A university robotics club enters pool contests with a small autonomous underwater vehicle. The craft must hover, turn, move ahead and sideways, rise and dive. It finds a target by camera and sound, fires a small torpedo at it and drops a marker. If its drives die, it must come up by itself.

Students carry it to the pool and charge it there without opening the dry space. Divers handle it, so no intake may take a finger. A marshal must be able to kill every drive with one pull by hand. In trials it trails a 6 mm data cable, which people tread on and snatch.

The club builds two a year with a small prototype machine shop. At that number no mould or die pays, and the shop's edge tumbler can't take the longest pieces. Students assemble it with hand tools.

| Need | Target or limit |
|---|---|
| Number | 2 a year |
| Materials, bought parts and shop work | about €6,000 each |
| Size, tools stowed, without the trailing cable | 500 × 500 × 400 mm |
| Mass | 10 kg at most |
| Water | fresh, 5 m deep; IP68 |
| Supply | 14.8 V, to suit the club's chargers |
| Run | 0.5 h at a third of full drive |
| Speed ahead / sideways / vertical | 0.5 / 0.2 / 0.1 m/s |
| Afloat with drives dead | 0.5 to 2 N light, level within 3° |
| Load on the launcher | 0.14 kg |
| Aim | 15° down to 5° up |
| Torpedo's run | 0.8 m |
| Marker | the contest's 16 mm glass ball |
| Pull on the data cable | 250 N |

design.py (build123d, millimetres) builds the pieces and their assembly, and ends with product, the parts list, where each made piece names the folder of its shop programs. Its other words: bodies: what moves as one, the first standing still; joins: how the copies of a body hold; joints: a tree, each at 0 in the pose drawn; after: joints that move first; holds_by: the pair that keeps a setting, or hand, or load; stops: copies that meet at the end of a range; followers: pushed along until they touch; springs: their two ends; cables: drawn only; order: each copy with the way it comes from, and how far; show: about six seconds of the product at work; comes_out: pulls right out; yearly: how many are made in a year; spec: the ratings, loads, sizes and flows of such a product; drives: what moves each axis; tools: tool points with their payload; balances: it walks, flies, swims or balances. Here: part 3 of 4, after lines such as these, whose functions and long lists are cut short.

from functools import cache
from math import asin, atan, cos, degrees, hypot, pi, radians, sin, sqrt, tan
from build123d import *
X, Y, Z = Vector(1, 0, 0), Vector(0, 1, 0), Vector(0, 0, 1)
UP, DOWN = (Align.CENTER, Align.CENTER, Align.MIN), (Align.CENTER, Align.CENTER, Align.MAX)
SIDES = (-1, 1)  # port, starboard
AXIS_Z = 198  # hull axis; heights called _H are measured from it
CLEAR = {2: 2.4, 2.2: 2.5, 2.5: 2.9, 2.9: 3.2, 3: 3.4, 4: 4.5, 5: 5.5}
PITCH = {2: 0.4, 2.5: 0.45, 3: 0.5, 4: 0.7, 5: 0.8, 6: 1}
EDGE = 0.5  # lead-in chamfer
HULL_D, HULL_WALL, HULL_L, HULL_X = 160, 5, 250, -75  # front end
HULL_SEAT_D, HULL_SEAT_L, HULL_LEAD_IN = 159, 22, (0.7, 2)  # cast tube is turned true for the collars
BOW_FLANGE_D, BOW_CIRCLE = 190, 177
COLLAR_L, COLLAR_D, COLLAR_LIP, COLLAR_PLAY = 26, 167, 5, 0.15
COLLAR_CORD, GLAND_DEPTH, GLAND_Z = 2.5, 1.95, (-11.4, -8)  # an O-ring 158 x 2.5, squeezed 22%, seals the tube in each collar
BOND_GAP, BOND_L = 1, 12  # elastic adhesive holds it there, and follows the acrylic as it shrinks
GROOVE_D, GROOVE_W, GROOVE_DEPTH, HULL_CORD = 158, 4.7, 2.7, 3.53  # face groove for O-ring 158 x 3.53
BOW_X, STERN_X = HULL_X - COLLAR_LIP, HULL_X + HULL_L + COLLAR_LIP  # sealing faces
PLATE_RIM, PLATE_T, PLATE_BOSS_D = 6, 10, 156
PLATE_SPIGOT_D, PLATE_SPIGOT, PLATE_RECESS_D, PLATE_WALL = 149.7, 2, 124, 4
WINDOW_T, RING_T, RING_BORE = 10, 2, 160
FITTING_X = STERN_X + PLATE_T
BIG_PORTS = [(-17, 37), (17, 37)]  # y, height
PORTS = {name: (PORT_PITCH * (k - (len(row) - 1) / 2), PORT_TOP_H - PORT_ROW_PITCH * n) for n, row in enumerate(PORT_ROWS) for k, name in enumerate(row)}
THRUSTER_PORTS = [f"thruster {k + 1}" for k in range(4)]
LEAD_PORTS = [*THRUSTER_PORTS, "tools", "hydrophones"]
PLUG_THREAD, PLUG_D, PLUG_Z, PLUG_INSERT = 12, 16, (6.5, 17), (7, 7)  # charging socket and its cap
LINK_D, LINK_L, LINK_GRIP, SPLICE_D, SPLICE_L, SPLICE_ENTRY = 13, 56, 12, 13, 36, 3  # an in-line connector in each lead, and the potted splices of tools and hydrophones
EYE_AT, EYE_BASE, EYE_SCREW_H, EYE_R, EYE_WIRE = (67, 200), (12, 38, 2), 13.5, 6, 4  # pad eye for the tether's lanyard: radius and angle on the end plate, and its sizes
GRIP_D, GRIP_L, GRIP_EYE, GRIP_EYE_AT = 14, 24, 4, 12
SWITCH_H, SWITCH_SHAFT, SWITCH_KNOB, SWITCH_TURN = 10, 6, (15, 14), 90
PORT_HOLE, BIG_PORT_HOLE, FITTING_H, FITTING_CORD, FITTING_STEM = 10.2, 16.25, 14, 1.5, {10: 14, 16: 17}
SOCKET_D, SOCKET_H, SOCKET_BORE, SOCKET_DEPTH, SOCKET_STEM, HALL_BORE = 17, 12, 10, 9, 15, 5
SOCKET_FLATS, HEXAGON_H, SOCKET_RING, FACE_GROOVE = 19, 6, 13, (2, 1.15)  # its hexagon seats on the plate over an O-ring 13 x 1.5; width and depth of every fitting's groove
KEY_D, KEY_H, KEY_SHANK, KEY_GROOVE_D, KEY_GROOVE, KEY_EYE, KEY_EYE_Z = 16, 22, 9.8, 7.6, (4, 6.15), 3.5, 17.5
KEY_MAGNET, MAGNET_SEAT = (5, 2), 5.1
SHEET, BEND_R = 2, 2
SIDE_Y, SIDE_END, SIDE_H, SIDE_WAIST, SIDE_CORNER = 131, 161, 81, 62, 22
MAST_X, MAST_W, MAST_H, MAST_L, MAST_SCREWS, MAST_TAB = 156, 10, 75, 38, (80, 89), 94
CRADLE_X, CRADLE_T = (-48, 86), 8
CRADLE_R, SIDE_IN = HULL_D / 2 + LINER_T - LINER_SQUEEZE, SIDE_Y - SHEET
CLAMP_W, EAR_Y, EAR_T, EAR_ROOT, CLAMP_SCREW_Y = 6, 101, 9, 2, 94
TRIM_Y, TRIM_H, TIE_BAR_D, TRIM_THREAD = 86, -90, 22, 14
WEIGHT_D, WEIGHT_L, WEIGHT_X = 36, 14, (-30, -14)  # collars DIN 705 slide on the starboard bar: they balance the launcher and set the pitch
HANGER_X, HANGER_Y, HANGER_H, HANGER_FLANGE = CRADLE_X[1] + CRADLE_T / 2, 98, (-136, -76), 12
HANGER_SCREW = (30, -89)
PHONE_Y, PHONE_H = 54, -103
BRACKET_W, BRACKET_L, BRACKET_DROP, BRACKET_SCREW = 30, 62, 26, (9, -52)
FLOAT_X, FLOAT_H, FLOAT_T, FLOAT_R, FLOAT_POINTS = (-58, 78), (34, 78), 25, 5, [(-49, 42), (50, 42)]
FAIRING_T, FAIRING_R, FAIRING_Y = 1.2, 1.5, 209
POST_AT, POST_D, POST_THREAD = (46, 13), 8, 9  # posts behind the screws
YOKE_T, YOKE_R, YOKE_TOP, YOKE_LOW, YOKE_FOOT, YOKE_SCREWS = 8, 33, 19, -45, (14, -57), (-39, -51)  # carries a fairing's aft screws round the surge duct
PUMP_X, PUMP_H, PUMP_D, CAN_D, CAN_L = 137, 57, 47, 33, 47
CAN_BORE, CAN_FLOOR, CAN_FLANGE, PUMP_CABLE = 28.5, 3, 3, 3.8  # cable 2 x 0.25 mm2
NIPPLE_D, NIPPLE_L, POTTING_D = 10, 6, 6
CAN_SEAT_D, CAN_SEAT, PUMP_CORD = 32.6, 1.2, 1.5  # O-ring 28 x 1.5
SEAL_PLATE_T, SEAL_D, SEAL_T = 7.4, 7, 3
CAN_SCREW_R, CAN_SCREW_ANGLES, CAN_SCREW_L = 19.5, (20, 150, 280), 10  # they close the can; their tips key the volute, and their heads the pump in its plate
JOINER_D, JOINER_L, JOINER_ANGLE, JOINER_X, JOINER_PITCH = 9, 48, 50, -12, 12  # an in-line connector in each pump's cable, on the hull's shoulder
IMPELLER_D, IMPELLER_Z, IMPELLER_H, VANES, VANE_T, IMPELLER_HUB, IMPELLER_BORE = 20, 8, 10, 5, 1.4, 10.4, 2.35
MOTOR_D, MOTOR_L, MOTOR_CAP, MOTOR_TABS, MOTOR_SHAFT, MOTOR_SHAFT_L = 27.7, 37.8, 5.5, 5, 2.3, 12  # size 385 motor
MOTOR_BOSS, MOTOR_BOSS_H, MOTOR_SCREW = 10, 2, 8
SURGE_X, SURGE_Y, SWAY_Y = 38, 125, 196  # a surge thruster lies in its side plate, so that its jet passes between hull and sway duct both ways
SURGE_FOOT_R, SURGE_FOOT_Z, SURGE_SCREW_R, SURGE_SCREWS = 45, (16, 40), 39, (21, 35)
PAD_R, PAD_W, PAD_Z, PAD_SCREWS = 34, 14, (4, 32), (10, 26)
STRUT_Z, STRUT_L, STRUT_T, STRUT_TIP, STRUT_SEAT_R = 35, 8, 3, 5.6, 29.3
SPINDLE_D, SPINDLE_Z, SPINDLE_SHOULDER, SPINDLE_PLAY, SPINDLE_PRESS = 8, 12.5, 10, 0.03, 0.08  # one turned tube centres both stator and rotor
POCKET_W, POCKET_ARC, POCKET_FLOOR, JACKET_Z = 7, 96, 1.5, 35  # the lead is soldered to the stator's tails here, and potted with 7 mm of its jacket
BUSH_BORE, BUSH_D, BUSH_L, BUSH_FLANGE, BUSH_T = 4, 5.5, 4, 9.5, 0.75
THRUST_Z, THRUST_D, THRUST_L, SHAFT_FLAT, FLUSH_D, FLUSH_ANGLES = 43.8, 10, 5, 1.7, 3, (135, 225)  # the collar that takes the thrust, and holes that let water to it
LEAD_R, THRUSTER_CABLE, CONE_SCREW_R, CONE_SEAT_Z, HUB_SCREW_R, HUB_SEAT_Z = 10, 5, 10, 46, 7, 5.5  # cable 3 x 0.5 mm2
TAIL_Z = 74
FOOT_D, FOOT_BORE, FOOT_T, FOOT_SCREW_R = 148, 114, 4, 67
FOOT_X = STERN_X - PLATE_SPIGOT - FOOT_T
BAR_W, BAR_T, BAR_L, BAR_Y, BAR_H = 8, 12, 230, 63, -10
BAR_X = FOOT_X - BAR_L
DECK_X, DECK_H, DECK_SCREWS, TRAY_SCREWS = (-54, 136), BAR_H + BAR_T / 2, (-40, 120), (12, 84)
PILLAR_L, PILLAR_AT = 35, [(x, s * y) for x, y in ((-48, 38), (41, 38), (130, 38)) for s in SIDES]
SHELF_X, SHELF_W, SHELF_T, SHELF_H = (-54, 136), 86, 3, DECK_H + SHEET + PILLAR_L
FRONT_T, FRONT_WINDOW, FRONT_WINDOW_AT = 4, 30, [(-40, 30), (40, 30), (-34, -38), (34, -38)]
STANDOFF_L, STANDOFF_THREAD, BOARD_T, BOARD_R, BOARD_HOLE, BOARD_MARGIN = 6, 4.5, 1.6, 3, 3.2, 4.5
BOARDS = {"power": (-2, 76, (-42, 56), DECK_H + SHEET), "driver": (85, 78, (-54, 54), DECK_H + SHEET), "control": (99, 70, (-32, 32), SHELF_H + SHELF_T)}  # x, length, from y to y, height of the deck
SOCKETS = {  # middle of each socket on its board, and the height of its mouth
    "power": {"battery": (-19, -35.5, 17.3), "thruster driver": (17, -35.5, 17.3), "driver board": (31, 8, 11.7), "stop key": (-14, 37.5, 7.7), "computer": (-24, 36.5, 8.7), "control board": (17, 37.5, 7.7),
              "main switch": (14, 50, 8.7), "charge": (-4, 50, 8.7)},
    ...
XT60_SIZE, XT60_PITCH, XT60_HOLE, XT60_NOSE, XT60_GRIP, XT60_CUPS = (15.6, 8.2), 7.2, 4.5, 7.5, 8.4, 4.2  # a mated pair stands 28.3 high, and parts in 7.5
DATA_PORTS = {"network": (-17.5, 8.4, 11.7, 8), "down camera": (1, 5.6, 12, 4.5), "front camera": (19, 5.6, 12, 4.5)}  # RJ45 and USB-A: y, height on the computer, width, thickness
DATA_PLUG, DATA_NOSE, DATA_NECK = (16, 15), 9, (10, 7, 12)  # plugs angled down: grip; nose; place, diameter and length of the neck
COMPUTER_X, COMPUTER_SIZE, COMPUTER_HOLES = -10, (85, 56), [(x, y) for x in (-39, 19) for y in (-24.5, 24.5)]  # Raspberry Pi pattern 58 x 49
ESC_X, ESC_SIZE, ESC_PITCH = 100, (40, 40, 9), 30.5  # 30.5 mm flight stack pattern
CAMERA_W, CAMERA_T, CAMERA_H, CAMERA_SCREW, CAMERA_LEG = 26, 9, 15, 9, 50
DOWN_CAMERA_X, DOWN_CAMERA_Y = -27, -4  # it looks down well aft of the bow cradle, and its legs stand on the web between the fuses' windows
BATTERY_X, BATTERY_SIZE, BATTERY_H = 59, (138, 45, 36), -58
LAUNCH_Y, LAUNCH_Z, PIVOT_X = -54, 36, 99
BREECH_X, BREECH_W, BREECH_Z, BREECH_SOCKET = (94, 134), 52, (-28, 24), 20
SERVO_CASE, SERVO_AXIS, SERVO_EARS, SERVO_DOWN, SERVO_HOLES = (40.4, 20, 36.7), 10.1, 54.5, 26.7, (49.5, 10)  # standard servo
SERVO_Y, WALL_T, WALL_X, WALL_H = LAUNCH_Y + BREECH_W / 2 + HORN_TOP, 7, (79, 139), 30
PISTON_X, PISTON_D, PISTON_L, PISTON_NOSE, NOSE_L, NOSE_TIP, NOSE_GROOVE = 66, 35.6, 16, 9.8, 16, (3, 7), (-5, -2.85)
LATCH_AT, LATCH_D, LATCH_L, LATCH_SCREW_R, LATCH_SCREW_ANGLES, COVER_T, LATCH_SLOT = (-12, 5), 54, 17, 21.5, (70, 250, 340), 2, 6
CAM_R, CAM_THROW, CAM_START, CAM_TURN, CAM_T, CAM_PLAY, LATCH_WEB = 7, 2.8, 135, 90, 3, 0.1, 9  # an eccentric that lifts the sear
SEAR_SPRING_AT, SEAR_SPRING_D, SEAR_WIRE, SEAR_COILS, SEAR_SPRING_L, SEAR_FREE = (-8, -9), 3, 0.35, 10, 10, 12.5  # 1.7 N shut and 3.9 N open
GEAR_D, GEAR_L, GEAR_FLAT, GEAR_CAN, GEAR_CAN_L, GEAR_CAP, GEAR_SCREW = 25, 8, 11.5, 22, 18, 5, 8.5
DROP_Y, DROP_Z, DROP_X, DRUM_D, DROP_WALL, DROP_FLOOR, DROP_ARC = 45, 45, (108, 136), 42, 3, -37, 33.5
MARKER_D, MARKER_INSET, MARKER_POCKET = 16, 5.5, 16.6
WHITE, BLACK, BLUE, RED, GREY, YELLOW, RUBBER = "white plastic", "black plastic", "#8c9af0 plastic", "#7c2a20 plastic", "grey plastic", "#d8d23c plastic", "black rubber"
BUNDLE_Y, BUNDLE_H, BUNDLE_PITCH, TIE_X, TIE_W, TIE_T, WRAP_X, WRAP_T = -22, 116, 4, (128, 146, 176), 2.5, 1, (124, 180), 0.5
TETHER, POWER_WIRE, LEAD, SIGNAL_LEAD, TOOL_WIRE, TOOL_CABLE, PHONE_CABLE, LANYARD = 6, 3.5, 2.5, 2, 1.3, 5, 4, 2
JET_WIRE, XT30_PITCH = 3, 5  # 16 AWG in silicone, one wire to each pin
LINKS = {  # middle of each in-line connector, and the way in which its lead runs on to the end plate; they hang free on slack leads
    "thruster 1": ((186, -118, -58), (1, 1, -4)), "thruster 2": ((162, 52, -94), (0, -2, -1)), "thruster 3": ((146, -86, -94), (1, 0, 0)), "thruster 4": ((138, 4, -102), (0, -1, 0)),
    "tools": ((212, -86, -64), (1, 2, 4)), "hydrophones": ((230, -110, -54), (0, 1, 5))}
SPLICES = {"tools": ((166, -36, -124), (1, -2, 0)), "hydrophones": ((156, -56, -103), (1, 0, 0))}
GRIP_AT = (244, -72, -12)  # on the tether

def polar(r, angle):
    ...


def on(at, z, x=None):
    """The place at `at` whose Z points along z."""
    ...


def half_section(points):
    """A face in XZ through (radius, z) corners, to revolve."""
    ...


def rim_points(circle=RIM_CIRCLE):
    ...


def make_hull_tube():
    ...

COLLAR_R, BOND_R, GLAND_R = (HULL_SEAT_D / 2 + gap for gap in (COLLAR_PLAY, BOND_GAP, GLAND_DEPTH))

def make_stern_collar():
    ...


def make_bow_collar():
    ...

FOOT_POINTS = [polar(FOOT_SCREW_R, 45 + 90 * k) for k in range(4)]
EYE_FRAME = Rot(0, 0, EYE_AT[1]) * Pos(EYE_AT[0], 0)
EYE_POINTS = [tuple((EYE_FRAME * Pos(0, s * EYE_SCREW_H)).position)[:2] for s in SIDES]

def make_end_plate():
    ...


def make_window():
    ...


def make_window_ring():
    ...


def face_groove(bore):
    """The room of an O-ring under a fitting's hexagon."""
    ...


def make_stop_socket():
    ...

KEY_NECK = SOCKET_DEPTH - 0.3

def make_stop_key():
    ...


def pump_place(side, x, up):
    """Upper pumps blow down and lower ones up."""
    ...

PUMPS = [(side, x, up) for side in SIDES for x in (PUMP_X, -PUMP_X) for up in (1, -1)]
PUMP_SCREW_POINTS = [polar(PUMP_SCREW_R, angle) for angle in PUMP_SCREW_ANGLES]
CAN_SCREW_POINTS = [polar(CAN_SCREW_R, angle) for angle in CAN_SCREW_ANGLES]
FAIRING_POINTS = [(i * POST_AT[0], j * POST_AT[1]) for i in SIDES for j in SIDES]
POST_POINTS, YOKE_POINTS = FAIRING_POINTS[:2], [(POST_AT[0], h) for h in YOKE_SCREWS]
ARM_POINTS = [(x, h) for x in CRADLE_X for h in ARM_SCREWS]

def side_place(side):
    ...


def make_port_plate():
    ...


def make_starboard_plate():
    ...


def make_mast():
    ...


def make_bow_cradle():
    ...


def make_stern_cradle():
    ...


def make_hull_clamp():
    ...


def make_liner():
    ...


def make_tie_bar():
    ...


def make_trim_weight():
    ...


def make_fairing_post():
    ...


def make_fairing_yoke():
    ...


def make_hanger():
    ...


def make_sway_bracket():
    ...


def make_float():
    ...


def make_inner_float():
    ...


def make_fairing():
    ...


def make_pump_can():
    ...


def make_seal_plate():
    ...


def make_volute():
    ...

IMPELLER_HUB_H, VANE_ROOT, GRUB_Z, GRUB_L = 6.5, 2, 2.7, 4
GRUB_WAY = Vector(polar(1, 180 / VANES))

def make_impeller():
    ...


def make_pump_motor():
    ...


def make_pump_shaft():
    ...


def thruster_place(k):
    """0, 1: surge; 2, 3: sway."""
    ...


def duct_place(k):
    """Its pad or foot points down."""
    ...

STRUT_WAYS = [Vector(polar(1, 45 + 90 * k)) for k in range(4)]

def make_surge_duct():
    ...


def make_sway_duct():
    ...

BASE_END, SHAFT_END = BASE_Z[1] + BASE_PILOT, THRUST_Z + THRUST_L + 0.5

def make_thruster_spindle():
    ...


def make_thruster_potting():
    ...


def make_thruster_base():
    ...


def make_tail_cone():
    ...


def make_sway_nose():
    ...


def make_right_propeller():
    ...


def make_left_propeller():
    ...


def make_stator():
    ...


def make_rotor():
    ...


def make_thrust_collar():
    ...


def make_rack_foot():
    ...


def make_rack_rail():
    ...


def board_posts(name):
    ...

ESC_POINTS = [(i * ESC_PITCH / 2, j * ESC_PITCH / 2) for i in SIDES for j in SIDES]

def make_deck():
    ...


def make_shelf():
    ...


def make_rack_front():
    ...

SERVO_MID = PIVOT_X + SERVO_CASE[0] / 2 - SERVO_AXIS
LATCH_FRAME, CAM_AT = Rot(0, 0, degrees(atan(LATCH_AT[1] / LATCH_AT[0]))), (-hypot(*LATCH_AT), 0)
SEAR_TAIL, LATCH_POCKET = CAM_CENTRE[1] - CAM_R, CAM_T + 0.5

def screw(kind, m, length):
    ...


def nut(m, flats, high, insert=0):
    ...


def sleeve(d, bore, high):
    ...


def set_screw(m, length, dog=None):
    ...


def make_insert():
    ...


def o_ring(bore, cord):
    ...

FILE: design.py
@cache
def flanged_bush(bore, d, length, flange, t):
    with BuildPart() as part:
        revolve(half_section([(bore / 2 + 0.04, t), (flange / 2, t), (flange / 2, 0), (d / 2, 0), (d / 2, t - length + EDGE), (d / 2 - 0.2, t - length), (bore / 2 + 0.04, t - length)]), Axis.Z)
    return part.part


@cache
def standoff(m, length, stud=0, deep=STANDOFF_THREAD):
    flats, undercut = {2.5: 5, 3: 5.5}[m], 1.5 * PITCH[m]
    with BuildPart() as part:
        Cylinder(0.59 * flats, length, align=UP)
        chamfer(part.edges().filter_by(GeomType.CIRCLE), 0.08 * flats)
        with BuildSketch():
            RegularPolygon(flats / 2, 6, major_radius=False, rotation=30)
        extrude(amount=length, mode=Mode.INTERSECT)
        with Locations((0, 0, length)):
            Cylinder(m / 2, deep if stud else length, align=DOWN, mode=Mode.SUBTRACT)
        if stud:
            Cylinder(m / 2 - 0.65 * PITCH[m], undercut, align=DOWN)
            with Locations((0, 0, -undercut)):
                Cylinder(m / 2, stud - undercut, align=DOWN)
            chamfer(part.edges().group_by(Axis.Z)[0], 0.6 * PITCH[m])
    return part.part


@cache
def fitting(m, flats, bore, top=FITTING_H, nose=0, socket=None):
    """A bulkhead fitting with an O-ring groove under its hexagon."""
    with BuildPart() as part:  # epoxy fills the bore round its cables, and seals and grips them
        with BuildSketch():
            RegularPolygon(flats / 2, 6, major_radius=False)
        extrude(amount=HEXAGON_H)
        Cylinder((nose or m + 3) / 2, top, align=UP)
        chamfer(part.edges().sort_by(Axis.Z)[-1], 1)
        Cylinder(m / 2, FITTING_STEM[m], align=DOWN)
        revolve(face_groove(m + 1), Axis.Z, mode=Mode.SUBTRACT)
        if bore:
            Hole(bore / 2)
        if socket:
            with Locations((0, 0, top)):
                Cylinder(socket[0] / 2 + 0.05, socket[1] + 0.2, align=DOWN, mode=Mode.SUBTRACT)
    return part.part


@cache
def make_bulkhead_socket():
    return fitting(10, 16, 0, nose=PLUG_THREAD, socket=PLUG_INSERT)


def fluted(d, high):
    """A grip with eight flutes."""
    with BuildPart() as grip:
        Cylinder(d / 2, high, align=UP)
        chamfer(grip.edges().filter_by(GeomType.CIRCLE), EDGE)
        with PolarLocations(d / 2 + 0.8, 8, start_angle=22.5):
            Cylinder(1.5, high, align=UP, mode=Mode.SUBTRACT)
    return grip.part


@cache
def make_charge_cap():
    with BuildPart() as cap:
        with Locations((0, 0, PLUG_Z[0])):
            add(fluted(PLUG_D, PLUG_Z[1] - PLUG_Z[0]))
        Cylinder(PLUG_THREAD / 2, FITTING_H, align=UP, mode=Mode.SUBTRACT)
    return cap.part


@cache
def make_switch_knob():
    with BuildPart() as knob:
        with Locations((0, 0, SWITCH_H + 0.5)):
            add(fluted(*SWITCH_KNOB))
            Cylinder(SWITCH_SHAFT / 2, SWITCH_SHAFT + 0.5, align=DOWN)
    return knob.part


@cache
def inline_connector(d, length, lead):
    with BuildPart() as pair:  # drawn mated, with the cable running through
        r, neck, end = d / 2, lead / 2 + 0.8, length / 2
        half = [(r - EDGE, EDGE), (r, 2 * EDGE), (r, end - 9), (neck, end), (lead / 2, end)]
        revolve(half_section([*half, *[(u, -z) for u, z in half[::-1]]]), Axis.Z)
    return pair.part


@cache
def moulded_connector(lead):
    """Each half is moulded on its own length of lead."""
    with BuildPart() as pair:  # its pins are left out
        add(inline_connector(LINK_D, LINK_L, lead))
        Cylinder(lead / 2, LINK_L - 2 * LINK_GRIP)
    return pair.part


def wire_points(count):
    """Thin wires side by side."""
    return [polar(0.75, 360 * k / count) for k in range(count)]


TOOL_ENTRIES, PHONE_ENTRIES = [polar(2.2, angle) for angle in (90, 210, 330)], [(0, s * LEAD / 2) for s in SIDES]
TOOL_COLOURS = [(RED, RUBBER), (RED, RUBBER), (RED, RUBBER, RUBBER)]  # latch, gate, servo


def splice(lead, entries):
    """A shell poured full of resin round soldered joints: the units' wires go in at -Z, and one jacketed lead comes out at +Z."""
    with BuildPart() as shell:  # wires and lead meet in its middle; the single joints are left out
        Cylinder(SPLICE_D / 2, SPLICE_L)
        chamfer(shell.edges().filter_by(GeomType.CIRCLE), 2)
        with Locations((0, 0, SPLICE_L / 2)):
            Hole(lead / 2, SPLICE_L / 2)
        with Locations(*entries):
            Cylinder(SPLICE_ENTRY / 2, SPLICE_L / 2, align=DOWN, mode=Mode.SUBTRACT)
    return shell.part


@cache
def make_tool_splice():
    return splice(TOOL_CABLE, TOOL_ENTRIES)


@cache
def make_hydrophone_splice():
    return splice(PHONE_CABLE, PHONE_ENTRIES)


EYE_Z = EYE_BASE[2] + EYE_R - 1


@cache
def make_tether_eye():
    with BuildPart() as eye:
        with BuildSketch():
            SlotOverall(EYE_BASE[1], EYE_BASE[0], rotation=90)
            with GridLocations(0, 2 * EYE_SCREW_H, 1, 2):
                Circle(CLEAR[4] / 2, mode=Mode.SUBTRACT)
        extrude(amount=EYE_BASE[2])
        with Locations(on((0, 0, EYE_Z), X, Z)):
            Torus(EYE_R, EYE_WIRE / 2)
        split(bisect_by=Plane.XY)
    return eye.part


@cache
def make_tether_grip():
    with BuildPart() as grip:  # its nut closes a collet on the jacket; both are drawn as one
        Cylinder(GRIP_D / 2 - 1, GRIP_L)
        chamfer(grip.edges().filter_by(GeomType.CIRCLE), 1)
        with Locations((0, 0, 1 - GRIP_L / 2)):
            add(fluted(GRIP_D, GRIP_L / 3))
        with BuildSketch(Plane.XZ):
            SlotCenterPoint((GRIP_EYE_AT / 2, GRIP_L / 6), (GRIP_EYE_AT, GRIP_L / 6), GRIP_EYE + 6)
            with Locations((GRIP_EYE_AT, GRIP_L / 6)):
                Circle(GRIP_EYE / 2, mode=Mode.SUBTRACT)
        extrude(amount=2, both=True)
        Hole(TETHER / 2)
    return grip.part


XT60_MOUTH = SOCKETS["power"]["battery"][2] - BOARD_T


def xt60_outline(wall=0.0):
    with BuildSketch() as outline:  # two bevelled corners key it
        Rectangle(XT60_SIZE[0] - 2 * wall, XT60_SIZE[1] - 2 * wall)
        chamfer(outline.vertices().group_by(Axis.X)[0], 2.5 - wall / 2)
    return outline.sketch


@cache
def make_power_socket():
    with BuildPart() as socket:  # male for the pack and female for the thruster driver, drawn alike
        extrude(xt60_outline(), XT60_MOUTH, dir=Z)
        with GridLocations(XT60_PITCH, 0, 2, 1):
            Cylinder(XT60_HOLE / 2 - 0.1, XT60_CUPS, align=DOWN)
        extrude(Pos(0, 0, XT60_MOUTH) * xt60_outline(0.9), XT60_NOSE, dir=-Z, mode=Mode.SUBTRACT)
    return socket.part


@cache
def make_power_plug():
    with BuildPart() as part:
        extrude(xt60_outline(), XT60_GRIP, dir=Z)
        extrude(xt60_outline(0.9), XT60_NOSE, dir=-Z)
        with GridLocations(XT60_PITCH, 0, 2, 1):  # sleeved solder cups
            Cylinder(2.6, XT60_GRIP + XT60_CUPS, align=UP)
    return part.part


@cache
def data_plug(width, thick):
    """Its nose points along -X, and its lead down."""
    with BuildPart() as part:
        Box(*DATA_PLUG, thick + 3.5, align=(Align.MIN, Align.CENTER, Align.CENTER))
        fillet(part.edges().filter_by(Axis.X), 1.5)
        Box(DATA_NOSE, width, thick, align=(Align.MAX, Align.CENTER, Align.CENTER))
        with Locations((DATA_NECK[0], 0)):
            Cylinder(DATA_NECK[1] / 2, DATA_NECK[2], align=DOWN)
    return part.part


@cache
def make_marker():
    with BuildPart() as ball:
        Sphere(MARKER_D / 2)
    return ball.part


@cache
def make_hydrophone():
    with BuildPart() as phone:
        Cylinder(15, 5, align=UP)
        Cylinder(9, 24, align=UP)
        fillet(phone.edges().sort_by(Axis.Z)[-1], 3)
        Cylinder(2, 8, align=UP, mode=Mode.SUBTRACT)
    return phone.part

@cache
def make_camera():
    with BuildPart() as camera:
        Box(CAMERA_W, CAMERA_W, CAMERA_T, align=UP)
        fillet(camera.edges().filter_by(Axis.Z), 2)
        Cylinder(7, CAMERA_H, align=UP)
        with Locations((0, 0, CAMERA_H)):
            Hole(5, 1)
        with GridLocations(0, 2 * CAMERA_SCREW, 1, 2):
            Cylinder(1.25, 7, align=UP, mode=Mode.SUBTRACT)
    return camera.part


@cache
def make_computer():
    with BuildPart() as computer:
        with BuildSketch():
            RectangleRounded(*COMPUTER_SIZE, 3)
            with Locations(*COMPUTER_HOLES):
                Circle(2.75 / 2, mode=Mode.SUBTRACT)
        extrude(amount=BOARD_T)
        for x, y, *size in ((32, -17.5, 21, 16, 13.5), (34, 1, 17, 13, 15.5), (34, 19, 17, 13, 15.5), (-10, 24.5, 51, 5, 8.5), (-14, 2, 15, 15, 6), (-10, -22, 15, 11, 6), (4, -16, 4, 22, 5.5)):  # network, USB, header, cooler, video, camera
            with Locations((x, y, BOARD_T)):
                Box(*size, align=UP)
        for y, h, width, thick in DATA_PORTS.values():
            with Locations((COMPUTER_SIZE[0] / 2, y, h)):
                Box(DATA_NOSE, width, thick - 0.04, align=(Align.MAX, Align.CENTER, Align.CENTER), mode=Mode.SUBTRACT)  # its springs grip the plug
    return computer.part


@cache
def make_thruster_driver():
    with BuildPart() as esc:
        Box(*ESC_SIZE, align=UP)
        fillet(esc.edges().filter_by(Axis.Z), 3)
        with Locations(*ESC_POINTS):
            Hole(1.5)
        with Locations((0, 0, ESC_SIZE[2])), GridLocations(0, 4, 1, 6):
            Box(ESC_SIZE[0], 2, 2, align=DOWN, mode=Mode.SUBTRACT)
    return esc.part


@cache
def brick(length, width, high, edge):
    with BuildPart() as part:
        Box(length, width, high, align=UP)
        fillet(part.edges().filter_by(Axis.X), edge)
    return part.part


def bundle_outline(over):
    with BuildSketch() as outline:
        RectangleRounded(2 * (BUNDLE_PITCH + over), 2 * (2 * BUNDLE_PITCH + over), PUMP_CABLE / 2 + over)
    return outline.sketch


@cache
def make_bundle_wrap():
    with BuildPart() as wrap:
        extrude(bundle_outline(WRAP_T), WRAP_X[1] - WRAP_X[0], dir=Z)
        extrude(bundle_outline(0), WRAP_X[1] - WRAP_X[0], dir=Z, mode=Mode.SUBTRACT)
    return wrap.part


@cache
def make_cable_tie():
    with BuildPart() as tie:
        extrude(bundle_outline(WRAP_T + TIE_T), TIE_W / 2, both=True)
        extrude(bundle_outline(WRAP_T), TIE_W / 2, both=True, mode=Mode.SUBTRACT)
        with Locations((0, 2 * BUNDLE_PITCH + WRAP_T)):
            Box(5, 3.6, TIE_W + 2, align=(Align.CENTER, Align.MIN, Align.CENTER))
    return tie.part


# ---------------------------------------------------------------- places

def hull_place(x, y=0, h=0, way=1):
    """Z along the hull, aft (1) or forward (-1), and Y up."""
    return on((x, y, AXIS_Z + h), way * X, way * Y)


def tube_place(x, y=0, h=0, way=1):
    return hull_place(x, LAUNCH_Y + y, LAUNCH_Z - AXIS_Z + h, way)


def rack_place(x, y, h, way=1):
    return on((x, y, AXIS_Z + h), way * Z, X)


def on_side(side, x, h, y, way=1):
    """Z outward (1) or inward (-1), at y from the middle."""
    return on((x, side * y, AXIS_Z + h), way * side * Y)


def board_place(name):
    return rack_place(BOARDS[name][0], 0, BOARDS[name][3] + STANDOFF_L)


def port_place(name):
    return hull_place(FITTING_X, *PORTS[name])


def latch_place(x, y=0, z=0):
    return tube_place(BREECH_X[1]) * LATCH_FRAME * Pos(x, y, z)


def joiner_place(k):
    """Z along the k-th pump's cable, up the hull's shoulder."""
    side, (c, s), r = PUMPS[k][0], polar(1, JOINER_ANGLE), (HULL_D + JOINER_D) / 2
    return on((JOINER_X + JOINER_PITCH * JOINER_ORDER[k % 4], side * r * s, AXIS_Z + r * c), (0, -side * c, s), X)


def lead_place(at, way):
    """Z along a lead, at (x, y, height)."""
    return on(Vector(at) + AXIS_Z * Z, way)


def point(place, *at):
    return (place * Pos(*at)).position


FLIP = Rot(180, 0, 0)
PUMP_PLACES = [pump_place(*pump) for pump in PUMPS]
THRUSTER_PLACES = [thruster_place(k) for k in range(4)]
DUCT_INSERTS = [on_side(s, SURGE_X + z, -SURGE_SCREW_R, SIDE_IN) for s in SIDES for z in SURGE_SCREWS] + [place * on((PAD_R, 0, z), X) for place in THRUSTER_PLACES[2:] for z in PAD_SCREWS]
COLLAR_PLACES = [hull_place(STERN_X), hull_place(BOW_X, way=-1)]
LINK_PLACES, SPLICE_PLACES = ({name: lead_place(*lead) for name, lead in leads.items()} for leads in (LINKS, SPLICES))
EYE_PLACE, GRIP_PLACE = hull_place(FITTING_X) * EYE_FRAME, on(Vector(GRIP_AT) + AXIS_Z * Z, Z, -X)
SMALL_PORTS = [at for name, at in PORTS.items() if name != "stop"]
JOINER_ORDER = (3, 2, 0, 1)  # of a side's pumps, from the bow
INSIDE_X, LEAD_IN_X = FITTING_X - PLATE_WALL, FITTING_X - FITTING_STEM[16]
SOCKET_PLACE = port_place("stop")
KEY_PLACE = SOCKET_PLACE * Pos(0, 0, SOCKET_H - KEY_NECK)
SERVO_PLACE = on((PIVOT_X, SERVO_Y, LAUNCH_Z), -Y, -X)
LATCH_MOTOR_PLACE = tube_place(BREECH_X[1] + LATCH_WEB, *LATCH_AT) * FLIP
DROPPER_PLACE = hull_place(DROP_X[1], DROP_Y, DROP_Z - AXIS_Z)
GATE_MOTOR_PLACE = DROPPER_PLACE * Pos(0, 0, -DROP_WALL)
BOARD_POSTS = [(*p, BOARDS[name][3]) for name in BOARDS for p in board_posts(name)]
COMPUTER_H = SHELF_H + SHELF_T + STANDOFF_L
DATA_PLACES = {name: rack_place(COMPUTER_X + COMPUTER_SIZE[0] / 2, y, COMPUTER_H + h) for name, (y, h, _, _) in DATA_PORTS.items()}
XT60_PLACES = [board_place("power") * Pos(*SOCKETS["power"][name][:2], BOARD_T) * Rot(0, 0, turn) for name, turn in (("battery", 180), ("thruster driver", 0))]
DOWN_CAMERA_H = DECK_H - CAMERA_LEG
DOWN_CAMERA_PLACE = rack_place(DOWN_CAMERA_X, DOWN_CAMERA_Y, DOWN_CAMERA_H, -1) * Rot(0, 0, 90)
SEAR_SPRING_PLACE = latch_place(*SEAR_SPRING_AT, LATCH_POCKET / 2) * Rot(90, 0, 0)


# ---------------------------------------------------------------- cables

def cable(d, finish, corners, start="frame", end="frame", carried=0):
    """A cable round (x, y, height) corners, in the widest arcs that they leave; its first `carried` points move with `start`."""
    corners = [Vector(corner) + AXIS_Z * Z for corner in corners]
    legs = [b - a for a, b in zip(corners, corners[1:])]
    ways = [leg.normalized() for leg in legs]
    turns = [0, *[tan(radians(a.get_angle(b)) / 2) for a, b in zip(legs, legs[1:])], 0]
    radii = [leg.length / max(a + b, 1e-6) for leg, a, b in zip(legs, turns, turns[1:])]
    path = [(corners[0], ways[0])]
    for k in range(1, len(legs)):
        r, before, after = min(radii[k - 1:k + 1]), ways[k - 1], ways[k]
        crown = corners[k] + (after - before) * r * turns[k] / (2 + 2 / hypot(1, turns[k]))
        arc = [(corners[k] - before * r * turns[k], before), (crown, (before + after).normalized()), (corners[k] + after * r * turns[k], after)] if turns[k] > 1e-3 else [(corners[k], after)]
        for at, way in arc:
            if min((at - path[-1][0]).length, (at - corners[-1]).length) > 1.5:
                path.append((at, way))
    path.append((corners[-1], ways[-1]))
    return {"d": d, "finish": finish, "through": [[start if k < carried else end, [round(v, 2) for v in at], [round(v, 3) for v in way]] for k, (at, way) in enumerate(path)]}


def abreast(corners, offset):
    """The corners of a cable that runs beside these, `offset` from them on the first leg."""
    corners, offset = [Vector(corner) for corner in corners], Vector(offset)
    ways = [(b - a).normalized() for a, b in zip(corners, corners[1:])]
    beside = [corners[0] + offset]
    for corner, before, after in zip(corners[1:], ways, ways[1:]):
        mitre = (before + after).normalized()
        beside.append(corner + offset - before * offset.dot(mitre) / before.dot(mitre))
        offset -= mitre * 2 * offset.dot(mitre)
    return beside + [corners[-1] + offset]


def wires(finishes, corners, **bodies):
    """Thin wires side by side, which leave along X."""
    return [cable(TOOL_WIRE, finish, abreast(corners, (0, *at)), **bodies) for finish, at in zip(finishes, wire_points(len(finishes)))]


def sided(side, *corners):
    return [(x, side * y, h) for x, y, h in corners]


def plug(board, name, h):
    """Down from the height h into a socket."""
    x, y, mouth = SOCKETS[board][name]
    return [(BOARDS[board][0] + x, y, h), (BOARDS[board][0] + x, y, BOARDS[board][3] + STANDOFF_L + mouth)]


def inward(at, x, y=0, h=0, to=None):
    """From x outside, straight through the penetrator at `at`, and on to `to` inside."""
    return [(u, at[0] + y, at[1] + h) for u in (x, FITTING_X + FITTING_H, LEAD_IN_X, to) if u]


def corner_of(place, *at):
    return point(place, *at) - AXIS_Z * Z


def straight(place, length, reach=16):
    """Straight through a piece that sits on the cable, with a corner `reach` beyond each of its ends."""
    return [corner_of(place, 0, 0, z) for z in (-length / 2 - reach, -length / 2, length / 2, length / 2 + reach)]


def plugged(name, d, finish, before, after, reach=16):
    """A unit's lead as far as its in-line connector, and the tail from there on."""
    half = [LINK_L / 2 - LINK_GRIP, LINK_L / 2, LINK_L / 2 + reach]
    lead, tail = ([corner_of(LINK_PLACES[name], 0, 0, s * z) for z in half] for s in (-1, 1))
    return [cable(d, finish, [*before, *lead[::-1]]), cable(d, finish, [*tail, *after])]


def to_port(name, x):
    """From x outside, straight through a penetrator to its inner end."""
    return [(u, *PORTS[name]) for u in (x, FITTING_X + FITTING_H, FITTING_X - FITTING_STEM[10])]


def into_splice(name, at, reach=8):
    return [corner_of(SPLICE_PLACES[name], *at, z - SPLICE_L / 2) for z in (-reach, 0, SPLICE_L / 2)]


def from_splice(name, reach=14):
    return [corner_of(SPLICE_PLACES[name], 0, 0, z + SPLICE_L / 2) for z in (-SPLICE_L / 2, 0, reach)]


def from_port(name, x):
    """From the inner end of a fitting, forward to x."""
    return [(FITTING_X - FITTING_STEM[10], *PORTS[name]), (x, *PORTS[name])]


def from_data(name, h):
    """From a plug on the computer, down to the height h."""
    neck = corner_of(DATA_PLACES[name], DATA_NECK[0], 0, -DATA_NECK[2])
    return [neck, (neck.X, neck.Y, h)]


CAN_END = SIDE_Y - CAN_L
BUNDLE = [(x, BUNDLE_Y, h) for x, h in ((68, 98), (86, 98), *[(x, BUNDLE_H) for x in (112, WRAP_X[0], *TIE_X, WRAP_X[1], 198)], (222, 98), (222, 80))]
TIE_PLACES = [on((x, BUNDLE_Y, AXIS_Z + BUNDLE_H), X, Y) for x in TIE_X]
JET_WAYS = {  # from the can, along the hull, to its connector
    (1, 1): [(137, 64, 57), (164, 68, 56), (160, 94, 28), (120, 96, 22)],
    (1, -1): [(137, 64, -57), (164, 68, -56), (162, 96, -26), (128, 100, 17)],
    (-1, 1): [(-137, 62, 57), (-108, 70, 76), (-70, 94, 48), (-40, 90, 26)],
    (-1, -1): [(-137, 64, -57), (-108, 66, -57), (-100, 104, -26), (-68, 108, 10), (-30, 98, 18)]}


def jet_cable(k):
    (side, x, up), n, joiner = PUMPS[k], JOINER_ORDER[k % 4], joiner_place(k)
    row, column = 2 * (k // 4) + 1 - n % 2, abs(n // 2 - (side < 0))
    across, rise, in_port = (column - 0.5) * BUNDLE_PITCH, (row - 1.5) * BUNDLE_PITCH, (row % 2 - 0.5) * BUNDLE_PITCH
    shared = abreast(BUNDLE, (0, across, rise))
    order = 2 * (row % 2) + (column if side > 0 else 1 - column)  # the further forward its socket, the higher it runs
    socket = plug("driver", f"jet {4 * (k // 4) + order + 1}", 43.5 - 4.5 * order)
    head = sided(side, (x, CAN_END + CAN_FLOOR, up * PUMP_H), (x, CAN_END - NIPPLE_L + 0.5, up * PUMP_H), *JET_WAYS[x // PUMP_X, up])
    through = [corner_of(joiner, 0, 0, z) for z in (4 * up - 18 - JOINER_L / 2, -JOINER_L / 2, JOINER_L / 2, JOINER_L / 2 + 14)]
    lane = (through[0].X + 24, shared[0].Y, shared[0].Z)
    return cable(PUMP_CABLE, WHITE, [*head, *through, lane, *shared, *inward(BIG_PORTS[k // 4], shared[-1].X, across, -in_port, 162 + side * across), (140 + side * across, *socket[0][1:]), *socket])


THRUSTER_WAYS = [  # from the cone to the connector, and from there under the flange to the penetrator
    ([(139, -135, -1), (174, -135, 0)], [(201, -106, -126), (210, -81, -112), (203, -65, -66), (224, -38, -35)]),
    ([(146, 135, 2), (187, 140, -2), (172, 110, -37)], [(172, -31, -105), (195, -51, -99), (214, -43, -74)]),
    ([(0, -103, -9), (24, -94, -56), (74, -87, -65), (99, -86, -62)], [(215, -49, -78)]),
    ([(0, 104, -10), (23, 92, -55), (70, 84, -62), (112, 84, -62), (132, 63, -90)], [(177, -42, -98), (198, -40, -92), (216, -14, -64)])]
ESC_PADS = (-5, 5, -15, 15)


def thruster_cables(k):
    name, (before, after), h = THRUSTER_PORTS[k], THRUSTER_WAYS[k], DECK_H - 5
    cone = [corner_of(THRUSTER_PLACES[k], LEAD_R, 0, z) for z in (JACKET_Z, TAIL_Z)]
    return [*plugged(name, THRUSTER_CABLE, WHITE if k < 2 else RUBBER, [*cone, *before], [*after, *to_port(name, 222)]),
            cable(4, RUBBER, [*from_port(name, 162), (136, ESC_PADS[k], h), (ESC_X + ESC_SIZE[0] / 2, ESC_PADS[k], h)])]


def pack_wire(s):
    cup, y = corner_of(XT60_PLACES[0], -s * XT60_PITCH / 2, 0, XT60_MOUTH + XT60_GRIP + XT60_CUPS), -18 - s * 1.9
    return [cup, cup + 11 * Z, (cup.X, -59, cup.Z + 11), (cup.X, -52, -4), (cup.X - 8, -50, -38), (cup.X - 8, y, -38), (BATTERY_END, y, -38)]


def driver_wire(s):
    cup, x = corner_of(XT60_PLACES[1], s * XT60_PITCH / 2, 0, XT60_MOUTH + XT60_GRIP + XT60_CUPS), 88 - s * 1.9
    return [cup, cup + 11 * Z, (cup.X, -59, cup.Z + 11), (cup.X, s * 2 - 52, -11), (x, s * 2 - 52, -11), (x, ESC_SIDE, -11)]


def jet_wire(s):
    way = [*plug("power", "driver board", 35)[::-1], (51, 12, 34), (62, 9, 27), (96, -1, 27), (106, 0, 33), *plug("driver", "power board", 35)]
    return [(x, y + s * XT30_PITCH / 2, h) for x, y, h in way]


GEAR_END = GEAR_L + GEAR_CAN_L + 3
LATCH_LEAD, GATE_LEAD = (corner_of(place, 0, 0, -GEAR_END) for place in (LATCH_MOTOR_PLACE, GATE_MOTOR_PLACE))
SERVO_LEAD = Vector(SERVO_MID + SERVO_CASE[0] / 2, SERVO_Y + SERVO_DOWN - 4, LAUNCH_Z - AXIS_Z)
TOOL_LEADS = [into_splice("tools", at) for at in TOOL_ENTRIES]
TOOL_TAILS = [abreast(from_port("tools", 166), (0, *polar(1.7, angle))) for angle in (330, 210, 90)]
PHONE_END = HANGER_X + SHEET + 24
PHONE_LEADS = [into_splice("hydrophones", at, 10) for at in PHONE_ENTRIES[::-1]]
BATTERY_END, ESC_SIDE = BATTERY_X - BATTERY_SIZE[0] / 2, -ESC_SIZE[1] / 2
HEADER_Y, HEADER_H, FRONT_X, DOWN_LEAD_H = 24.5, COMPUTER_H + BOARD_T + 8.5, BAR_X - FRONT_T, DOWN_CAMERA_H - 5
KEY_EYE_AT, GRIP_HOLE_AT = corner_of(KEY_PLACE, 0, 0, KEY_NECK + KEY_EYE_Z), corner_of(GRIP_PLACE, GRIP_EYE_AT, 0, GRIP_L / 6)
THROUGH_EYE = [corner_of(EYE_PLACE, u, 0, EYE_Z) for u in (0, 9, -9, -1)]
LANYARD_COIL = [(230 + k, -22 + y, 6 + h) for k in range(11) for y, h in [polar(16, 100 - 90 * k)]]

CABLES = [
    *[jet_cable(k) for k in range(len(PUMPS))],
    *[lead for k in range(4) for lead in thruster_cables(k)],
    *wires(TOOL_COLOURS[0], [LATCH_LEAD, LATCH_LEAD + 14 * X, LATCH_LEAD + (14, 0, 22), (156, -50, -132), (137, -22, -127), *TOOL_LEADS[0]], start="launcher", carried=3),
    *wires(TOOL_COLOURS[1], [GATE_LEAD, GATE_LEAD - 12 * X, (92, 18, -142), (144, 17, -126), *TOOL_LEADS[1]]),
    *wires(TOOL_COLOURS[2], [SERVO_LEAD, SERVO_LEAD + 16 * X, (150, 4, -130), *TOOL_LEADS[2]]),
    *plugged("tools", TOOL_CABLE, RUBBER, [*from_splice("tools"), (196, -96, -122)], to_port("tools", 222), 10),
    cable(LEAD, RUBBER, [(PHONE_END, -PHONE_Y, PHONE_H), (PHONE_END + 5, -PHONE_Y, PHONE_H), *PHONE_LEADS[0]]),
    cable(LEAD, RUBBER, [(PHONE_END, PHONE_Y, PHONE_H), (PHONE_END + 10, PHONE_Y, PHONE_H), (125, -28, -103), *PHONE_LEADS[1]]),
    *plugged("hydrophones", PHONE_CABLE, RUBBER, [*from_splice("hydrophones"), (189, -101, -101)], [(224, -91, 31), (218, -54, 34), *to_port("hydrophones", 220)], 12),
    # the tether's pull goes through its grip and a lanyard to the pad eye; from the grip a slack loop leads to the penetrator
    cable(TETHER, RUBBER, [*inward(PORTS["tether"], 228)[::-1], (225, 44, 50), (234, 25, 85), (240, -40, 92), (243, -68, 62), *straight(GRIP_PLACE, GRIP_L)[::-1], (247, -47, -78), (270, 82, -111), (280, 110, -116)]),
    cable(LANYARD, YELLOW, [*THROUGH_EYE[:2], GRIP_HOLE_AT - 9 * Y, GRIP_HOLE_AT, GRIP_HOLE_AT + 9 * Y, *THROUGH_EYE[2:]]),
    cable(LEAD, YELLOW, [KEY_EYE_AT, KEY_EYE_AT + 8 * Y, KEY_EYE_AT + 18 * Y, *LANYARD_COIL, (238, -62, -2), KEY_EYE_AT - 21 * Y, KEY_EYE_AT - 8 * Y, KEY_EYE_AT - Y], end="key"),
    # inside the hull
    *[cable(POWER_WIRE, finish, way(s)) for way, finishes in ((pack_wire, (RED, RUBBER)), (driver_wire, (RUBBER, RED))) for s, finish in zip(SIDES, finishes)],
    *[cable(JET_WIRE, finish, jet_wire(s)) for s, finish in zip(SIDES, (RUBBER, RED))],
    cable(3, GREY, [*plug("driver", "control board", 62)[::-1], *plug("control", "driver board", 62)]),
    cable(3, RED, [*plug("power", "control board", 59)[::-1], *plug("control", "power board", 60)]),
    cable(LEAD, RED, [*plug("power", "computer", 60)[::-1], (-14, HEADER_Y, 63), (-14, HEADER_Y, HEADER_H)]),
    cable(SIGNAL_LEAD, GREY, [*plug("control", "computer", 70)[::-1], (20, 8, 70), (0, HEADER_Y, 64), (0, HEADER_Y, HEADER_H)]),
    cable(SIGNAL_LEAD, GREY, [*plug("control", "thruster driver", 59)[::-1], (141, -26, 56), (142, -30, -11), (108, -34, -9), (108, ESC_SIDE, -9)]),
    *wires(TOOL_COLOURS[0], [*TOOL_TAILS[0], (150, -10, 0), (146, 50, 18), (124, 60, 19), (72, 59, 22), *plug("driver", "latch", 22)]),
    *wires(TOOL_COLOURS[1], [*TOOL_TAILS[1], (140, -58, 12), (72, -59, 20), *plug("driver", "gate", 22)]),
    *wires(TOOL_COLOURS[2], [*TOOL_TAILS[2], (144, -20, 17), (141, -10, 51), (139, 5, 61), (134, 27.5, 60), *plug("control", "tilt servo", 60)]),
    cable(3, RUBBER, [*from_port("hydrophones", 162), (156, -4, 18), (156, -6, 58), (112, -4, 61), *plug("control", "hydrophones", 61)]),
    cable(4, "blue plastic", [*from_data("network", 21), (70, -18, 21), (136, -18, 21), (156, *PORTS["tether"]), (LEAD_IN_X, *PORTS["tether"])]),
    cable(SIGNAL_LEAD, GREY, [*from_port("stop", 164), (170, -30, -2), (170, 38, 0), (142, 64, 4), (0, 64, 4), (-20, 58, 22), *plug("power", "stop key", 22)]),
    cable(3, RED, [*from_port("main switch", 160), (140, 60, 13), (40, 58, 15), (26, 60, 24), *plug("power", "main switch", 24)]),
    cable(3, RED, [*from_port("charge", 160), (142, 60, 8), (22, 61, 8), (8, 61, 24), *plug("power", "charge", 24)]),
    cable(SIGNAL_LEAD, GREY, [*from_port("depth", 166), (158, 6, 24), (152, 8, 56), *plug("control", "depth sensor", 60)]),
    cable(SIGNAL_LEAD, GREY, [(BATTERY_X + 65, 0, -66), (141, 0, -66), (138, 0, -30), (140, 0, 56), *plug("control", "leak probe", 57)]),
    cable(SIGNAL_LEAD, GREY, [(FRONT_X - 3, 11, 45), (FRONT_X - 3, 17, 45), (FRONT_X - 9, 34, 38), (-51, 33, 42), (-46, 12, 65), (88, 16, 64), *plug("control", "inertial unit", 62)]),
    cable(LEAD, RUBBER, [(FRONT_X - 5, 13, 6), (FRONT_X - 5, 22, 6), (-72, 31, 24), (-44, 28, 28), *from_data("front camera", 27)[::-1]]),
    cable(LEAD, RUBBER, [(DOWN_CAMERA_X, DOWN_CAMERA_Y + CAMERA_W / 2, DOWN_LEAD_H), (DOWN_CAMERA_X, 32, DOWN_LEAD_H), (-30, 34, -13), (41, 27, -13), (41, 26, 16), *from_data("down camera", 20)[::-1]]),
]

if __name__ == "__main__":
    assembly = Compound(children=[
        hull_place(HULL_X) * make_hull_tube(),  # Hull tube-1
        hull_place(STERN_X) * make_stern_collar(),  # Stern collar-1
        hull_place(BOW_X, way=-1) * make_bow_collar(),  # Bow collar-1
        *[place * Pos(0, 0, sum(GLAND_Z) / 2) * o_ring(GROOVE_D, COLLAR_CORD) for place in COLLAR_PLACES],  # Collar O-ring
        *[place * Pos(0, 0, -COLLAR_L) * sleeve(2 * BOND_R - 0.04, HULL_SEAT_D + 0.04, BOND_L) for place in COLLAR_PLACES],  # Hull sealant
        *[hull_place(x) * o_ring(GROOVE_D, HULL_CORD) for x in (STERN_X - GROOVE_DEPTH / 2, BOW_X + GROOVE_DEPTH / 2)],  # Hull O-ring
        hull_place(STERN_X) * make_end_plate(),  # End plate-1
        *[hull_place(STERN_X + PLATE_RIM, *p) * screw("ISO7380", 4, 14) for p in rim_points()],  # Rim screw
        hull_place(BOW_X, way=-1) * make_window(),  # Window-1
        hull_place(BOW_X - WINDOW_T, way=-1) * make_window_ring(),  # Window ring-1
        *[hull_place(BOW_X - WINDOW_T - RING_T, *p, -1) * screw("ISO7380", 4, 20) for p in rim_points(BOW_CIRCLE)],  # Window screw
        port_place("tether") * fitting(10, 16, 6.5),  # Penetrator-1
        EYE_PLACE * make_tether_eye(),  # Tether eye-1
        *[hull_place(FITTING_X + EYE_BASE[2], *p) * screw("ISO7380", 4, 8) for p in EYE_POINTS],  # Eye screw
        GRIP_PLACE * make_tether_grip(),  # Tether grip-1
        *[port_place(name) * fitting(10, 16, 5.5) for name in LEAD_PORTS],  # Lead penetrator
        *[LINK_PLACES[name] * moulded_connector(THRUSTER_CABLE) for name in THRUSTER_PORTS],  # Thruster plug
        LINK_PLACES["tools"] * moulded_connector(TOOL_CABLE),  # Tool plug-1
        LINK_PLACES["hydrophones"] * moulded_connector(PHONE_CABLE),  # Hydrophone plug-1
        SPLICE_PLACES["tools"] * make_tool_splice(),  # Tool splice-1
        SPLICE_PLACES["hydrophones"] * make_hydrophone_splice(),  # Hydrophone splice-1
        port_place("charge") * make_bulkhead_socket(),  # Charge socket-1
        port_place("charge") * make_charge_cap(),  # Charge cap-1
        port_place("main switch") * fitting(10, 16, 0, SWITCH_H, socket=(SWITCH_SHAFT, SWITCH_SHAFT)),  # Main switch-1
        port_place("main switch") * make_switch_knob(),  # Switch knob-1
        port_place("depth") * fitting(10, 16, 0, 9),  # Depth sensor-1
        port_place("vent") * fitting(10, 16, 0),  # Vent plug-1
        *[hull_place(FITTING_X + FACE_GROOVE[1] / 2, *p) * o_ring(11, FITTING_CORD) for p in SMALL_PORTS],  # Fitting O-ring
        *[hull_place(INSIDE_X, *p, -1) * nut(10, 16, 5) for p in SMALL_PORTS + [PORTS["stop"]]],  # Fitting nut
        *[hull_place(FITTING_X, *p) * fitting(16, 22, 10.5) for p in BIG_PORTS],  # Large penetrator
        *[hull_place(FITTING_X + FACE_GROOVE[1] / 2, *p) * o_ring(17, FITTING_CORD) for p in BIG_PORTS],  # Large O-ring
        *[hull_place(INSIDE_X, *p, -1) * nut(16, 24, 8) for p in BIG_PORTS],  # Large nut
        SOCKET_PLACE * make_stop_socket(),  # Stop socket-1
        SOCKET_PLACE * Pos(0, 0, FACE_GROOVE[1] / 2) * o_ring(SOCKET_RING, FITTING_CORD),  # Socket seal-1
        SOCKET_PLACE * FLIP * sleeve(HALL_BORE - 0.2, 0, SOCKET_STEM),  # Hall switch-1
        KEY_PLACE * make_stop_key(),  # Stop key-1
        KEY_PLACE * sleeve(KEY_MAGNET[0], 0, KEY_MAGNET[1]),  # Key magnet-1
        *[place * o_ring(7.5, 1.5) for place in (KEY_PLACE * Pos(0, 0, sum(KEY_GROOVE) / 2), tube_place(PISTON_X + sum(NOSE_GROOVE) / 2))],  # Grip ring

        hull_place(CRADLE_X[0] - CRADLE_T / 2) * make_bow_cradle(),  # Bow cradle-1
        hull_place(CRADLE_X[1] - CRADLE_T / 2) * make_stern_cradle(),  # Stern cradle-1
        *[hull_place(x - CRADLE_T / 2) * make_hull_clamp() for x in CRADLE_X],  # Hull clamp
        *[hull_place(x - CRADLE_T / 2) * Rot(0, 0, 1) * make_liner() for x in CRADLE_X],  # Liner
        *[rack_place(x, s * CLAMP_SCREW_Y, EAR_T) * screw("ISO4762", 4, 20) for x in CRADLE_X for s in SIDES],  # Clamp screw
        *[hull_place(CRADLE_X[0] + CRADLE_T / 2, s * TRIM_Y, TRIM_H) * make_tie_bar() for s in SIDES],  # Tie bar
        *[hull_place(x - WEIGHT_L / 2, TRIM_Y, TRIM_H) * make_trim_weight() for x in WEIGHT_X],  # Trim weight
        *[rack_place(x, TRIM_Y, TRIM_H - TIE_BAR_D / 2 - 8, -1) * set_screw(6, 8) for x in WEIGHT_X],  # Weight screw
        *[hull_place(x, s * TRIM_Y, TRIM_H, way) * screw("ISO4762", 5, 20) for x, way in ((CRADLE_X[0] - CRADLE_T / 2, -1), (HANGER_X + SHEET, 1)) for s in SIDES],  # Trim screw
        hull_place(HANGER_X) * make_hanger(),  # Hanger-1
        *[hull_place(HANGER_X + SHEET, s * HANGER_SCREW[0], HANGER_SCREW[1]) * screw("ISO7380", 4, 10) for s in SIDES],  # Hanger screw
        *[hull_place(HANGER_X + SHEET, s * PHONE_Y, PHONE_H) * make_hydrophone() for s in SIDES],  # Hydrophone
        *[hull_place(HANGER_X, s * PHONE_Y, PHONE_H, -1) * screw("ISO7380", 4, 8) for s in SIDES],  # Hydrophone screw
        side_place(-1) * make_port_plate(),  # Port plate-1
        side_place(1) * make_starboard_plate(),  # Starboard plate-1
        *[on_side(s, x, h, SIDE_Y) * screw("ISO7380", 4, 12) for s in SIDES for x, h in ARM_POINTS],  # Side screw
        Pos(MAST_X, MAST_W / 2 - SIDE_IN, AXIS_Z + MAST_H) * make_mast(),  # Mast-1
        *[on_side(-1, MAST_X, h, SIDE_Y) * screw("ISO7380", 3, 10) for h in MAST_SCREWS],  # Mast screw
        *[on((0, y, AXIS_Z), -Y, X) * make_float() for y in (-SIDE_Y, SIDE_Y + FLOAT_T)],  # Float
        *[on_side(s, *p, SIDE_Y + FLOAT_T) * sleeve(12, 4.3, 1) for s in SIDES for p in FLOAT_POINTS],  # Float washer
        *[on_side(s, *p, SIDE_Y + FLOAT_T + 1) * screw("ISO7380", 4, 35) for s in SIDES for p in FLOAT_POINTS],  # Float screw
        *[on_side(s, *p, SIDE_IN, -1) * nut(4, 7, 3.2, 5) for s in SIDES for p in FLOAT_POINTS],  # Float nut
        *[on((0, y, AXIS_Z), -Y, X) * make_inner_float() for y in (FLOAT_T - SIDE_IN, SIDE_IN)],  # Inner float
        *[on_side(s, x, h, SIDE_Y) * make_fairing_post() for s in SIDES for x, h in POST_POINTS],  # Fairing post

        *[on((POST_AT[0] - s * YOKE_T / 2, s * SIDE_Y, AXIS_Z), s * X, s * Y) * make_fairing_yoke() for s in SIDES],  # Fairing yoke
        *[on_side(s, x, h, SIDE_IN, -1) * screw("ISO7380", 3, 10) for s in SIDES for x, h in POST_POINTS + YOKE_POINTS],  # Post screw
        *[on((0, s * (FAIRING_Y + FAIRING_T), AXIS_Z), -s * Y, X) * make_fairing() for s in SIDES],  # Fairing
        *[on_side(s, x, h, FAIRING_Y + FAIRING_T) * screw("ISO4762", 3, 8) for s in SIDES for x, h in FAIRING_POINTS],  # Fairing screw

        *[place * make_pump_can() for place in PUMP_PLACES],  # Pump can
        *[place * Pos(0, 0, -CAN_L) * FLIP * sleeve(POTTING_D - 0.04, PUMP_CABLE, NIPPLE_L) for place in PUMP_PLACES],  # Potting
        *[place * make_seal_plate() for place in PUMP_PLACES],  # Seal plate
        *[place * Pos(0, 0, CAN_FLANGE - CAN_SEAT / 2) * o_ring(28, PUMP_CORD) for place in PUMP_PLACES],  # Pump O-ring
        *[place * Pos(0, 0, SEAL_PLATE_T - SEAL_T) * sleeve(SEAL_D, MOTOR_SHAFT, SEAL_T) for place in PUMP_PLACES],  # Shaft seal
        *[place * make_pump_motor() for place in PUMP_PLACES],  # Pump motor
        *[place * make_pump_shaft() for place in PUMP_PLACES],  # Pump shaft
        *[place * Pos(s * MOTOR_SCREW, 0, SEAL_PLATE_T + 0.05) * screw("ISO10642", 2.5, 10) for place in PUMP_PLACES for s in SIDES],  # Motor screw
        *[place * Pos(0, 0, IMPELLER_Z) * make_impeller() for place in PUMP_PLACES],  # Impeller
        *[place * on(GRUB_WAY * (MOTOR_SHAFT / 2 + GRUB_L) + (IMPELLER_Z + GRUB_Z) * Z, GRUB_WAY) * set_screw(2, GRUB_L) for place in PUMP_PLACES],  # Impeller screw
        *[place * Pos(*p) * FLIP * screw("ISO4762", 2, CAN_SCREW_L) for place in PUMP_PLACES for p in CAN_SCREW_POINTS],  # Can screw
        *[place * make_volute() for place in PUMP_PLACES],  # Volute
        *[place * Pos(*p, -SHEET) * FLIP * screw("TAPPING", 2.2, 16) for place in PUMP_PLACES for p in PUMP_SCREW_POINTS],  # Pump screw
        *[joiner_place(k) * inline_connector(JOINER_D, JOINER_L, PUMP_CABLE) for k in range(len(PUMPS))],  # Pump connector

        *[duct_place(k) * make_surge_duct() for k in range(2)],  # Surge duct
        *[place * make_sway_duct() for place in THRUSTER_PLACES[2:]],  # Sway duct
        *[place * make_insert() for place in DUCT_INSERTS],  # Duct insert
        *[place * Pos(0, 0, SHEET) * screw("ISO7380", 3, 6) for place in DUCT_INSERTS],  # Duct screw
        *[place * make_thruster_base() for place in THRUSTER_PLACES],  # Thruster base
        *[place * on(way * STRUT_SEAT_R + Z * STRUT_Z, way) * screw("TAPPING", 2.2, 9.5) for place in THRUSTER_PLACES for way in STRUT_WAYS],  # Strut screw
        *[place * end * flanged_bush(BUSH_BORE, BUSH_D, BUSH_L, BUSH_FLANGE, BUSH_T) for place in THRUSTER_PLACES for end in (Pos(0, 0, SPINDLE_Z) * FLIP, Pos(0, 0, BASE_END))],  # Thruster bush
        *[place * make_thruster_spindle() for place in THRUSTER_PLACES],  # Thruster spindle
        *[place * make_stator() for place in THRUSTER_PLACES],  # Stator
        *[place * make_thruster_potting() for place in THRUSTER_PLACES],  # Thruster potting
        *[place * make_rotor() for place in THRUSTER_PLACES],  # Rotor
        *[place * Pos(0, 0, THRUST_Z) * make_thrust_collar() for place in THRUSTER_PLACES],  # Thrust collar
        *[place * on((SHAFT_FLAT + 3, 0, THRUST_Z + THRUST_L / 2), X) * set_screw(3, 3) for place in THRUSTER_PLACES],  # Collar screw
        *[place * make_right_propeller() for place in THRUSTER_PLACES[0::2]],  # Right propeller
        *[place * make_left_propeller() for place in THRUSTER_PLACES[1::2]],  # Left propeller
        *[place * Pos(s * HUB_SCREW_R, 0, HUB_SEAT_Z) * FLIP * screw("ISO4762", 2.5, 6) for place in THRUSTER_PLACES for s in SIDES],  # Hub screw
        *[place * make_tail_cone() for place in THRUSTER_PLACES[:2]],  # Tail cone
        *[place * make_sway_nose() for place in THRUSTER_PLACES[2:]],  # Sway nose
        *[place * Pos(0, s * CONE_SCREW_R, CONE_SEAT_Z) * screw("TAPPING", 2.2, 9.5) for place in THRUSTER_PLACES for s in SIDES],  # Cone screw
        *[on((0, s * SIDE_Y, AXIS_Z - PAD_R), -Z, -s * X) * make_sway_bracket() for s in SIDES],  # Sway bracket
        *[on_side(s, i * BRACKET_SCREW[0], BRACKET_SCREW[1], SIDE_Y + SHEET) * screw("ISO7380", 3, 10) for s in SIDES for i in SIDES],  # Bracket screw
        *[on_side(s, i * BRACKET_SCREW[0], BRACKET_SCREW[1], SIDE_IN, -1) * nut(3, 5.5, 2.4, 4) for s in SIDES for i in SIDES],  # Bracket nut

        hull_place(FOOT_X) * make_rack_foot(),  # Rack foot-1
        *[hull_place(FOOT_X, *p, -1) * screw("ISO4762", 3, 10) for p in FOOT_POINTS],  # Foot screw
        *[rack_place(BAR_X, s * BAR_Y, BAR_H) * make_rack_rail() for s in SIDES],  # Rack rail
        *[hull_place(FOOT_X + FOOT_T - 0.05, s * BAR_Y, BAR_H) * screw("ISO10642", 4, 12) for s in SIDES],  # Rail screw
        hull_place(BAR_X - FRONT_T) * make_rack_front(),  # Rack front-1
        *[hull_place(BAR_X - FRONT_T, s * BAR_Y, BAR_H, -1) * screw("ISO7380", 4, 12) for s in SIDES],  # Front screw
        rack_place(0, 0, DECK_H) * make_deck(),  # Deck-1
        *[rack_place(x, s * BAR_Y, DECK_H + SHEET) * screw("ISO7380", 3, 8) for x in DECK_SCREWS for s in SIDES],  # Deck screw
        *[rack_place(*p, DECK_H + SHEET) * standoff(3, PILLAR_L) for p in PILLAR_AT],  # Pillar
        *[rack_place(*p, h, way) * screw("ISO7380", 3, 10) for h, way in ((DECK_H, -1), (SHELF_H + SHELF_T, 1)) for p in PILLAR_AT],  # Pillar screw
        rack_place(0, 0, SHELF_H) * make_shelf(),  # Shelf-1
